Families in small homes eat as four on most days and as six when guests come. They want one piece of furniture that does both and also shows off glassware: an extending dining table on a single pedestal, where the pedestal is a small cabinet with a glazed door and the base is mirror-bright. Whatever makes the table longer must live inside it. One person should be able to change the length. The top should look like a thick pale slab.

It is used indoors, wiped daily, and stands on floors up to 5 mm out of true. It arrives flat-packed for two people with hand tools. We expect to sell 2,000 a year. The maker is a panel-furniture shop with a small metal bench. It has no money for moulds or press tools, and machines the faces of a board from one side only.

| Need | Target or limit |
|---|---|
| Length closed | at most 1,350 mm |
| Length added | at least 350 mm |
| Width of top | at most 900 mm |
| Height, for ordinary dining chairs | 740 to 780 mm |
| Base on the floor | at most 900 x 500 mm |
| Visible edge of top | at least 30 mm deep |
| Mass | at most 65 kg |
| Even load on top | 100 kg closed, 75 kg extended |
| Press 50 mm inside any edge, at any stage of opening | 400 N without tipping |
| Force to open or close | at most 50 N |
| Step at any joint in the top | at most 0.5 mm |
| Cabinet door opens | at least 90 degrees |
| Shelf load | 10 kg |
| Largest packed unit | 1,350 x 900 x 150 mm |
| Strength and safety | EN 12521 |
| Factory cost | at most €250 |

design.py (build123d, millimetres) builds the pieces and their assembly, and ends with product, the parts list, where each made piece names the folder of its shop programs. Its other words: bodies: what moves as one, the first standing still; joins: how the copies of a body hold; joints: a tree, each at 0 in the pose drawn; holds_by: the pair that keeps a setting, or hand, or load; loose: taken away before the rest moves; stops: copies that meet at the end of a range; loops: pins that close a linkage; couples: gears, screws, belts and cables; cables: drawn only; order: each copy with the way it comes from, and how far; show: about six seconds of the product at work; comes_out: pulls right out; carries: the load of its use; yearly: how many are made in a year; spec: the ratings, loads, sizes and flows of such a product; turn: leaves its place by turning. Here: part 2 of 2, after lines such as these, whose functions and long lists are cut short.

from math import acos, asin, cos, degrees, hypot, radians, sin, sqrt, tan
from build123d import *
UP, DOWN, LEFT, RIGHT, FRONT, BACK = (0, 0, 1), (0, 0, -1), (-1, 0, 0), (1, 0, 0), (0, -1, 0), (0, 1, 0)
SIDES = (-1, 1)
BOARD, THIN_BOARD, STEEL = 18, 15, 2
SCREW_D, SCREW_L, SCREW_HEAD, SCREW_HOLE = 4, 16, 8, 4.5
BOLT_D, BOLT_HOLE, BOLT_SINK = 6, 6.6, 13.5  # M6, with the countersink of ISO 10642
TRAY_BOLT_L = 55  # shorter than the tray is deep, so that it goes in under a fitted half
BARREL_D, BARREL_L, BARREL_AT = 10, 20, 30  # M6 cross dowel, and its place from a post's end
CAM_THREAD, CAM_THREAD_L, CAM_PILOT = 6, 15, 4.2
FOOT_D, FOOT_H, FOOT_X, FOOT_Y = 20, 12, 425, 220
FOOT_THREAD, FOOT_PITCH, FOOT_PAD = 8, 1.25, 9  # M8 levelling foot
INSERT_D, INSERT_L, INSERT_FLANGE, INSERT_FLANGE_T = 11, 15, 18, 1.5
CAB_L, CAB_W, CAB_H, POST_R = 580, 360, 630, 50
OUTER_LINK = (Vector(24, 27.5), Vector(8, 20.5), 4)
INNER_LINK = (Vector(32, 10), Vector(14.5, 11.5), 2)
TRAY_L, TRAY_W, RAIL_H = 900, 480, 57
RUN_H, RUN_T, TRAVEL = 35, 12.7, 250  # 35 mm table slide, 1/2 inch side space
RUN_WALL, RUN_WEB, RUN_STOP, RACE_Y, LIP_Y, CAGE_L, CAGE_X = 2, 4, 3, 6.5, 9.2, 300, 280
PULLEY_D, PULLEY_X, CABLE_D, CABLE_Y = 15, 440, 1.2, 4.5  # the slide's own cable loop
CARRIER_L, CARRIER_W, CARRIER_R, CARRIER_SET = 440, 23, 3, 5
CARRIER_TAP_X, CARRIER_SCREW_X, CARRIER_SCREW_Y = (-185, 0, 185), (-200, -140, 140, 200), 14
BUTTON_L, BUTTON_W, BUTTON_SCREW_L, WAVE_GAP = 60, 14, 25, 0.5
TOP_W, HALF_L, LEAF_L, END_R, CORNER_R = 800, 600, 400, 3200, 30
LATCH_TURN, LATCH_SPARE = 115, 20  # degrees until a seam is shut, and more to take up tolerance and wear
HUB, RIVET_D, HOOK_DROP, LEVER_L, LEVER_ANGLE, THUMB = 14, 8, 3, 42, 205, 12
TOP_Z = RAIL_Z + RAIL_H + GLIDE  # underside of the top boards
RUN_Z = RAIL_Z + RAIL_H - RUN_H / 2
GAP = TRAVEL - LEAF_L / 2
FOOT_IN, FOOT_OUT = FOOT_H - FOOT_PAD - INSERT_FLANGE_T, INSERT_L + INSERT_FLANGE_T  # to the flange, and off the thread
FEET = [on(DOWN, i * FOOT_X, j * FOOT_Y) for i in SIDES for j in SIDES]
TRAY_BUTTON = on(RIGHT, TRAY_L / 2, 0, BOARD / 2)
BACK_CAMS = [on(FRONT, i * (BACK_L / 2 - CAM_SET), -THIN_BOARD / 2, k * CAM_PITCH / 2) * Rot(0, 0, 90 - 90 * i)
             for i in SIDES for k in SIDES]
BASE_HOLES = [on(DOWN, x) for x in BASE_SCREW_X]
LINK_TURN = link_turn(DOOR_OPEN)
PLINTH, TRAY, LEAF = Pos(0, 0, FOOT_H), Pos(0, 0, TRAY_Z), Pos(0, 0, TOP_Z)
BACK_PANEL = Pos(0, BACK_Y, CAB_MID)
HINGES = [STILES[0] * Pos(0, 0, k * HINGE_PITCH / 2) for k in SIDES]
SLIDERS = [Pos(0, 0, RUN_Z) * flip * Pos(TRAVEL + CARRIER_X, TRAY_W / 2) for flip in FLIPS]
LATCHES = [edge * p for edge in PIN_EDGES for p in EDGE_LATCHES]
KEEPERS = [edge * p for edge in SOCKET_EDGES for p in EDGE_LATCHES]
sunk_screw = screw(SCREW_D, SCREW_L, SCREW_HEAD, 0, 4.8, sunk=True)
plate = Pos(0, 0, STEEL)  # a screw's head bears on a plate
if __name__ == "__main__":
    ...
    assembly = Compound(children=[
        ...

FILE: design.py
        *[place * p * plate * sunk_screw for place in LATCHES + KEEPERS for p in BASE_HOLES],  # Base screw
    ])


def copies(name, *numbers):
    return [f"{name}-{n}" for n in numbers]


def nth(name, count, i):
    """The i-th run of `count` copies."""
    return copies(name, *range(i * count + 1, (i + 1) * count + 1))


def put(names, way, travel):
    return {"put": [names] if isinstance(names, str) else names, "from": way, "travel": travel}


def against(way):
    return [-v for v in way]

def made(material, finish, *names):
    return {name: {"folder": name.lower().replace(" ", "_").replace("-", "_"), "material": material, "finish": finish}
            for name in names}


def bought(what, *names, **more):
    return {name: {"bought": what, **more} for name in names}


def thread(male, d, pitch, start, end):
    return {"male": male, "d": d, "pitch": pitch, "from": start, "to": end}


def edge_steps(i, way):
    """Fittings of joint edge i, which faces `way`: edges 0 and 1 have pins and hooks, 2 and 3 sockets and keepers."""
    lock = ["Latch base", "Latch hook"] if i < 2 else ["Latch keeper"]
    return [put(nth("Table pin" if i < 2 else "Pin socket", 3, i % 2), way, 30),
            put(nth("Tongue plate" if i < 2 else "Notch plate", 1, i % 2), DOWN, 30), put(nth("Plate screw", 2, i), DOWN, 40),
            *[put([f"{name}-{2 * (i % 2) + n}" for name in lock], DOWN, 45) for n in (1, 2)], put(nth("Base screw", 4, i), DOWN, 45)]


def edge_copies(i):
    return [c for step in edge_steps(i, UP) for c in step["put"] if "hook-" not in c]


def half_steps(i, way):
    return [{"put": nth("Top half", 1, i)}, put(nth("End strip", 1, i), DOWN, 30), put(nth("Side strip", 2, i), DOWN, 30),
            put(nth("Half band", 1, i), against(way), HALF_L + 10), put(nth("End felt", 1, i), DOWN, 20), *edge_steps(2 * i, way)]


def half_copies(i):
    runs = {"Top half": 1, "End strip": 1, "Side strip": 2, "Half band": 1, "End felt": 1, "Slider": 2, "Carrier": 2,
            "Carrier screw": 6, "Top screw": 8}
    return [c for name, count in runs.items() for c in nth(name, count, i)] + edge_copies(2 * i)


def side_steps(i, way):
    """A cabinet side whose inner face looks along `way`."""
    return [{"put": nth("Side panel", 1, i)},
            put(nth("Side dowel", 3, 2 * i), FRONT, 30), put(POST_NAMES[2 * i], FRONT, 30),
            put(nth("Side dowel", 3, 2 * i + 1), BACK, 30), put(POST_NAMES[2 * i + 1], BACK, 30),
            put(nth("Cross dowel", 4, i), way, 45),
            put(nth("Cam stud", 2, i) + nth("Back dowel", 1, i) + nth("Shelf pin", 2, i), way, 60)]


def runner_steps(i, carriers, way):
    return [put(nth("Runner", 1, i) + copies("Slider", i + 1, i + 3), way, 30), put(nth("Runner screw", 10, i), way, 40),
            put(copies("Carrier", *carriers), way, 30), put([c for n in carriers for c in nth("Carrier screw", 3, n - 1)], way, 30)]


def cable(i, end):
    """Half of the loop in slide i: from the left slider, round the pulley at that end, to the right slider."""
    left, right = [(SLIDERS[n] * Pos(RUN_STOP / 2 - CARRIER_L / 2, CABLE_Y, PULLEY_D / 2)).position for n in (i, i + 2)]
    out, back, across = [end, 0, 0], [-end, 0, 0], list(Vector(0, 0, right.Z - left.Z).normalized())
    return {"d": CABLE_D, "finish": "stainless steel", "through": [
        ["left half", list(left), out], ["frame", [end * PULLEY_X, left.Y, left.Z], out],
        ["frame", [end * (PULLEY_X + PULLEY_D / 2), left.Y, RUN_Z], across],
        ["frame", [end * PULLEY_X, left.Y, right.Z], back], ["right half", list(right), back]]}


def pivot(n, pin):
    return {"at": list((HINGES[n] * Pos(pin)).position), "axis": UP}


POST_NAMES = ["Hinge post-1", "Rear post-1", "Catch post-1", "Rear post-2"]
STILE_NAMES = ["Hinge stile-1", "Knob stile-1"]
HINGE_PARTS = ["Hinge cup", "Hinge arm", "Outer link", "Inner link"]
DOOR_STEPS = [
    {"put": nth("Door rail", 2, 0)},
    put(nth("Door dowel", 4, 0), LEFT, 30), put("Hinge stile-1", LEFT, 30),
    put(nth("Door dowel", 4, 1), RIGHT, 30), put("Knob stile-1", RIGHT, 30),
    put("Pane-1", BACK, 30), put(nth("Upright bead", 2, 0), BACK, 30), put(nth("Cross bead", 2, 0), BACK, 30),
    put("Knob-1", FRONT, 30), put("Knob screw-1", BACK, 40), put("Strike-1", BACK, 20), put(nth("Strike screw", 2, 0), BACK, 30),
    *[put([f"{name}-{n}" for name in HINGE_PARTS], BACK, 30) for n in (1, 2)], put(nth("Cup screw", 4, 0), BACK, 70)]
LEAF_STEPS = [
    {"put": ["Leaf-1"]}, put(nth("Leaf strip", 2, 0), DOWN, 30), put("Leaf band-1", FRONT, 20), put("Leaf band-2", BACK, 20),
    put(nth("Leaf felt", 2, 0), DOWN, 20), put(nth("Leaf stud", 4, 0), DOWN, 40), *edge_steps(1, RIGHT), *edge_steps(3, LEFT)]
IDLE_LINKS = [("inner link 1", 0, INNER_LINK), ("outer link 2", 1, OUTER_LINK), ("inner link 2", 1, INNER_LINK)]
HOOKS = [f"latch {n}" for n in (1, 2, 3, 4)]
FOOT_NAMES = [f"foot {n}" for n in (1, 2, 3, 4)]
WHITE = "#e0e1e3 paint"
GOLD = "brass"
RUNNER = "cable-synchronised two-way ball-bearing table slide 35 x 900, 2 mm steel, 60 kg on each half"

product = {
    "name": "Extending pedestal dining table",
    "yearly": 2000,
    "pieces": {
        **made("MDF", WHITE, "Top half", "Leaf", "End strip", "Side strip", "Leaf strip", "Sub-top", "Rail", "Door head",
               "Leaf stop", "Plinth core", "Side panel", "Back panel", "Shelf", "Hinge stile", "Knob stile", "Door rail"),
        **made("pine", WHITE, "Hinge post", "Catch post", "Rear post", "Upright bead", "Cross bead"),
        **made("ABS", "#e0e1e3 plastic", "Half band", "Leaf band"),
        **made("stainless steel 430", "polished stainless steel", "Plinth skin"),
        **made("mild steel S235", "zinc steel", "Carrier"),
        **made("steel DC01", GOLD, "Tongue plate", "Notch plate"),
        **made("brass C360", GOLD, "Knob", "Table pin", "Pin socket", "Leaf stud"),
        **bought("fluted tempered glass 387 x 525 x 5", "Pane", finish="clear", material="glass"),
        **bought(RUNNER, "Runner", finish="zinc steel", material="steel", grams=720),
        **bought(RUNNER, "Slider", finish="zinc steel", material="steel", grams=250,
                 threads=[thread(False, SCREW_D, 0.7, [x, RUN_T, 0], [x, RUN_T - RUN_WEB, 0]) for x in CARRIER_TAP_X]),
        **bought("riveted table lock with wedge claw, pivot braked to 0.2 N m", "Latch base", "Latch hook", finish=GOLD, material="steel"),
        **bought("table lock keeper with 8 mm post", "Latch keeper", finish=GOLD, material="steel"),
        **bought("PTFE-faced nylon glide 15 x 2 for a 5 mm hole", "Glide", finish="white plastic", material="PA6"),
        **bought("self-adhesive felt strip 380 x 20 x 1", "End felt", "Leaf felt", finish="grey felt", material="felt"),
        **bought("double turn button 60 x 14 x 2", "Turn button", finish="zinc steel", material="steel"),
        **bought("clip-on concealed cup hinge 35 mm, inset, 100 degrees", *HINGE_PARTS, finish="nickel", material="steel"),

        **bought("clip-on mounting plate for a cup hinge, holes 32", "Hinge plate", finish="nickel", material="steel"),
        **bought("magnetic door catch 20 N", "Catch", finish="white plastic", material="ABS", grams=18),
        **bought("steel strike plate for a magnetic catch", "Strike", finish="zinc steel", material="steel"),
        **bought("levelling foot 20 mm, M8 steel stud", "Foot", finish="black plastic", material="steel", grams=12,
                 threads=[thread(True, FOOT_THREAD, FOOT_PITCH, [0, 0, FOOT_H - FOOT_PAD], [0, 0, -INSERT_L])]),
        **bought("flanged, barbed knock-in insert M8 x 15", "Foot insert", finish="zinc steel", material="zinc",
                 threads=[thread(False, FOOT_THREAD, FOOT_PITCH, [0, 0, INSERT_FLANGE_T], [0, 0, -INSERT_L])]),

        **bought("cross dowel M6, 10 x 20", "Cross dowel", finish="zinc steel", material="steel",
                 threads=[thread(False, BOLT_D, 1, [0, -BARREL_D / 2, 0], [0, BARREL_D / 2, 0])]),
        **bought("cam lock fitting 15 x 12 with screw-in stud 24", "Cam", finish="zinc steel", material="zinc"),
        **bought("cam lock fitting 15 x 12 with screw-in stud 24", "Cam stud", finish="zinc steel", material="steel",
                 threads=[thread(True, CAM_THREAD, -2.5, [0, 0, 0], [0, 0, -CAM_THREAD_L])]),
        **bought("fluted beech dowel 8 x 30", "Side dowel", "Back dowel", "Door dowel", finish="beech", material="beech"),
        **bought("spoon shelf pin with collar, 5 x 20", "Shelf pin", finish="nickel", material="steel"),
        **bought("pan head wood screw 4 x 16", "Strike screw", "Catch screw", "Cup screw", "Arm screw", "Top screw",
                 "Plate screw", finish="zinc steel", material="steel",
                 threads=[thread(True, SCREW_D, -1.8, [0, 0, 0], [0, 0, -SCREW_L])]),
        **bought("pan head wood screw 4 x 25", "Button screw", finish="zinc steel", material="steel",
                 threads=[thread(True, SCREW_D, -1.8, [0, 0, 0], [0, 0, -BUTTON_SCREW_L])]),
        **bought("WOOD 4x16", "Runner screw", "Base screw"),
        **bought("WOOD 4x40", "Rail screw"),
        **bought("ISO7380 M6x60", "Plinth bolt"),
        **bought("ISO10642 M6x55", "Tray bolt", finish="blackened steel"),
        **bought("large washer ISO 7093 for M6, 6.4 x 18 x 1.6", "Bolt washer", finish="zinc steel", material="steel"),
        **bought("ISO7045 M4x6", "Carrier screw"),  # with a locking patch, like the M6 bolts
        **bought("ISO7045 M4x25", "Knob screw"),
        **bought("DIN137 M4", "Wave washer"),
    },
    "bodies": {
        "frame": ["Plinth core-1"],
        "left half": half_copies(0),
        "right half": half_copies(1),
        "leaf": [c for step in LEAF_STEPS for c in step["put"] if "hook-" not in c],
        "door": [c for step in DOOR_STEPS for c in step["put"] if "arm-" not in c and "link-" not in c],
        **{f"{name.lower()} {n}": copies(name, n) for name in HINGE_PARTS[2:] for n in (1, 2)},
        "turn button": ["Turn button-1"],
        **{name: nth("Latch hook", 1, i) for i, name in enumerate(HOOKS)},
        **{name: nth("Foot", 1, i) for i, name in enumerate(FOOT_NAMES)},
    },
    "joins": [
        ["Plinth skin-1", "Plinth core-1", "glue"], ["Door head-1", "Sub-top-1", "glue"],
        *[[c, "Plinth core-1", "press"] for c in nth("Foot insert", 4, 0)],
        *[[c, "Sub-top-1", "glue"] for c in nth("Rail", 2, 0) + ["Leaf stop-1"]],
        *[[c, f"Rail-{i + 1}", "glue"] for i in (0, 1) for c in nth("Glide", 4, i)],
        *[[f"{name} felt-{n}", f"{name} strip-{n}", "glue"] for name in ("End", "Leaf") for n in (1, 2)],
        *[[f"Hinge arm-{n}", f"Hinge plate-{n}", "snap"] for n in (1, 2)],
        *[[post, f"Side panel-{i // 2 + 1}", "glue"] for i, post in enumerate(POST_NAMES)],
        *[[c, other, "glue"] for i, post in enumerate(POST_NAMES) for c in nth("Side dowel", 3, i)
          for other in (post, f"Side panel-{i // 2 + 1}")],
        *[[f"Back dowel-{n}", f"Rear post-{n}", "glue"] for n in (1, 2)],
        # Shelf pins are only a push fit; the shelf's edge keeps them in
        *[[f"Shelf pin-{i + 1}", post, "press"] for i, post in enumerate(POST_NAMES)],
        *[["Shelf-1", c, "rests"] for c in nth("Shelf pin", 4, 0)],
        *[[name, c, "glue"] for name in STILE_NAMES for c in nth("Door rail", 2, 0)],
        *[[c, other, "glue"] for i, name in enumerate(STILE_NAMES) for k, c in enumerate(nth("Door dowel", 4, i))
          for other in (name, f"Door rail-{(k // 2 + i) % 2 + 1}")],
        # The pane is bedded all round in soft silicone, which also fills the room at its edges
        *[[f"Upright bead-{i + 1}", other, "glue"] for i, name in enumerate(STILE_NAMES) for other in (name, "Pane-1")],
        *[[f"Cross bead-{n}", f"Door rail-{n}", "glue"] for n in (1, 2)],
        *[[c, f"Top half-{i + 1}", "glue"] for i in (0, 1)
          for c in nth("End strip", 1, i) + nth("Side strip", 2, i) + nth("Half band", 1, i)],
        *[[c, "Leaf-1", "glue"] for c in nth("Leaf strip", 2, 0) + nth("Leaf band", 2, 0)],
        *[[c, "Leaf-1", "press"] for c in nth("Leaf stud", 4, 0) + nth("Table pin", 3, 1) + nth("Pin socket", 3, 1)],
        *[[c, "Top half-1", "press"] for c in nth("Table pin", 3, 0)],
        *[[c, "Top half-2", "press"] for c in nth("Pin socket", 3, 0)],
    ],
    "joints": [
        # Once lifted off, the leaf is turned and slid on its felts into the tray from the right end
        {"name": "leaf", "type": "slide", "on": "frame", "moves": "leaf", "at": [0, 0, TOP_Z], "axis": UP,
         "range": [0, 160], "loose": True},
        # A half meets the leaf at GAP, or the other half at TRAVEL, and is latched there; pulled out, it stands free
        *[{"name": name, "type": "slide", "on": "frame", "moves": name, "at": [i * (TRAVEL + PULLEY_X) / 2, TRAY_W / 2 + RACE_Y, RUN_Z],
           "axis": [-i, 0, 0], "range": [0, TRAVEL]} for i, name in zip(SIDES, ("left half", "right half"))],
        {"name": "turn button", "type": "hinge", "on": "frame", "moves": "turn button", "at": list((TRAY * TRAY_BUTTON).position),
         "axis": RIGHT, "holds_by": ["Wave washer-1", "Turn button-1"]},
        # The door opens by DOOR_OPEN while the outer links turn by LINK_TURN
        {"name": "door link", "type": "hinge", "on": "frame", "moves": "outer link 1", **pivot(0, OUTER_LINK[0]),
         "range": [0, LINK_TURN], "holds_by": ["Catch-1", "Strike-1"]},
        {"name": "door on link", "type": "hinge", "on": "outer link 1", "moves": "door", **pivot(0, OUTER_LINK[1])},
        *[{"name": name, "type": "hinge", "on": "frame", "moves": name, **pivot(n, link[0])} for name, n, link in IDLE_LINKS],
        *[{"name": name, "type": "hinge", "on": "left half" if i < 2 else "leaf", "moves": name,
           "at": list(LATCHES[i].position - Vector(0, 0, HOOK_DROP + STEEL / 2)), "axis": UP, "range": [0, LATCH_TURN + LATCH_SPARE],
           "holds_by": [f"Latch base-{i + 1}", f"Latch hook-{i + 1}"]} for i, name in enumerate(HOOKS)],
        *[{"name": name, "type": "screw", "on": "frame", "moves": name, "at": list((PLINTH * p).position), "axis": DOWN,
           "pitch": FOOT_PITCH, "range": [-360 * FOOT_IN / FOOT_PITCH, 360 * FOOT_OUT / FOOT_PITCH],
           "comes_out": True} for name, p in zip(FOOT_NAMES, FEET)],
    ],
    "loops": [{"between": [name, "door"], **pivot(n, link[1])} for name, n, link in IDLE_LINKS],
    "couples": [{"follows": "right half", "drive": "left half", "ratio": 1, "cable": True}],
    "cables": [cable(i, end) for i in (0, 1) for end in SIDES],
    "stops": [
        *[{"joint": name, "at": 0, "between": [f"Slider-{n}", "Runner-1"]} for name, n in (("left half", 1), ("right half", 3))],
        *[{"joint": name, "at": TRAVEL, "between": nth("Top half", 2, 0)} for name in ("left half", "right half")],
        {"joint": "door link", "at": 0, "between": ["Strike-1", "Catch-1"]},
        {"joint": "door link", "at": LINK_TURN, "between": ["Hinge cup-1", "Outer link-1"]},
        *[{"joint": name, "at": at, "between": [f"Latch hook-{i + 1}", f"Latch base-{i + 1}"]}
          for i, name in enumerate(HOOKS) for at in (0, LATCH_TURN + LATCH_SPARE)],
    ],
    "order": [
        {"put": ["Plinth core-1"]}, put("Plinth skin-1", UP, 40), put(nth("Foot insert", 4, 0), DOWN, 30), put(nth("Foot", 4, 0), DOWN, 30),
        {"group": "left side", "steps": side_steps(0, RIGHT)},
        {"group": "right side", "steps": side_steps(1, LEFT)},
        {"group": "cabinet", "steps": [
            {"put": ["Back panel-1"]}, put("@left side", LEFT, 100), put("@right side", RIGHT, 100),
            *[{**put(f"Cam-{i + 1}", FRONT, 30), "turn": {"at": list((BACK_PANEL * p).position), "axis": FRONT, "angle": -90}}
              for i, p in enumerate(BACK_CAMS)]]},
        put("@cabinet", UP, 40), put(nth("Bolt washer", 4, 0), DOWN, 30), put(nth("Plinth bolt", 4, 0), DOWN, 90),
        put("Shelf-1", UP, CAB_H / 2 + 20), put("Catch-1", LEFT, 40), put(nth("Catch screw", 2, 0), LEFT, 40),
        put(nth("Hinge plate", 2, 0), RIGHT, 40), put(nth("Arm screw", 4, 0), RIGHT, 40),
        {"group": "door", "steps": DOOR_STEPS}, put("@door", FRONT, 90),
        {"group": "left top", "steps": half_steps(0, RIGHT)},
        {"group": "right top", "steps": half_steps(1, LEFT)},
        # The top leaves the factory as one adjusted unit; the halves lie on the glides when the carriers are tightened
        {"group": "top", "steps": [
            {"put": ["Sub-top-1"]}, put(nth("Rail", 2, 0) + ["Leaf stop-1"], UP, 30), put(nth("Rail screw", 10, 0), DOWN, 50),
            put("Door head-1", DOWN, 20), put(nth("Glide", 8, 0), UP, 20),
            *[put(f"{name}-1", RIGHT, 40) for name in ("Turn button", "Wave washer", "Button screw")],
            *runner_steps(0, (2, 3), FRONT), *runner_steps(1, (1, 4), BACK),
            put("@left top", UP, 40), put("@right top", UP, 40), put(nth("Top screw", 16, 0), DOWN, 60)]},
        put("@top", UP, 40),
        *[{"put": nth("Tray bolt", 2, n), "path": [[0, 0, TRAY_BOLT_L + 2], [-i * GAP, 0, 0], [0, 0, 100]]} for n, i in enumerate(SIDES)],
        {"group": "leaf", "steps": LEAF_STEPS}, put("@leaf", UP, 60),
    ],
    "show": [
        {"move": {"left half": GAP}, "seconds": 0.7},
        {"move": {"door link": LINK_TURN, **dict.fromkeys(HOOKS, LATCH_TURN)}, "seconds": 1.2},
        {"move": {"door link": 0, **dict.fromkeys(HOOKS, 0)}, "seconds": 1},
        {"move": {"left half": 0}, "seconds": 0.5},
        {"move": {"leaf": 160}, "seconds": 0.7},
        {"move": {"left half": TRAVEL}, "seconds": 1.3},
        {"move": {"left half": 0}, "seconds": 1},
        {"move": {"leaf": 0}, "seconds": 0.6},
    ],
    "carries": [{"on": ["Top half-1", "Leaf-1", "Top half-2"], "newtons": 750}, {"on": ["Shelf-1"], "newtons": 100}],
    "spec": {"size": [2 * (TRAVEL + HALF_L), TOP_W, TOP_Z + BOARD],
             "loads": [{"on": "Top half-2", "newtons": 400, "way": DOWN, "at": [TRAVEL + HALF_L - 50, 0, TOP_Z + BOARD]}]},
}
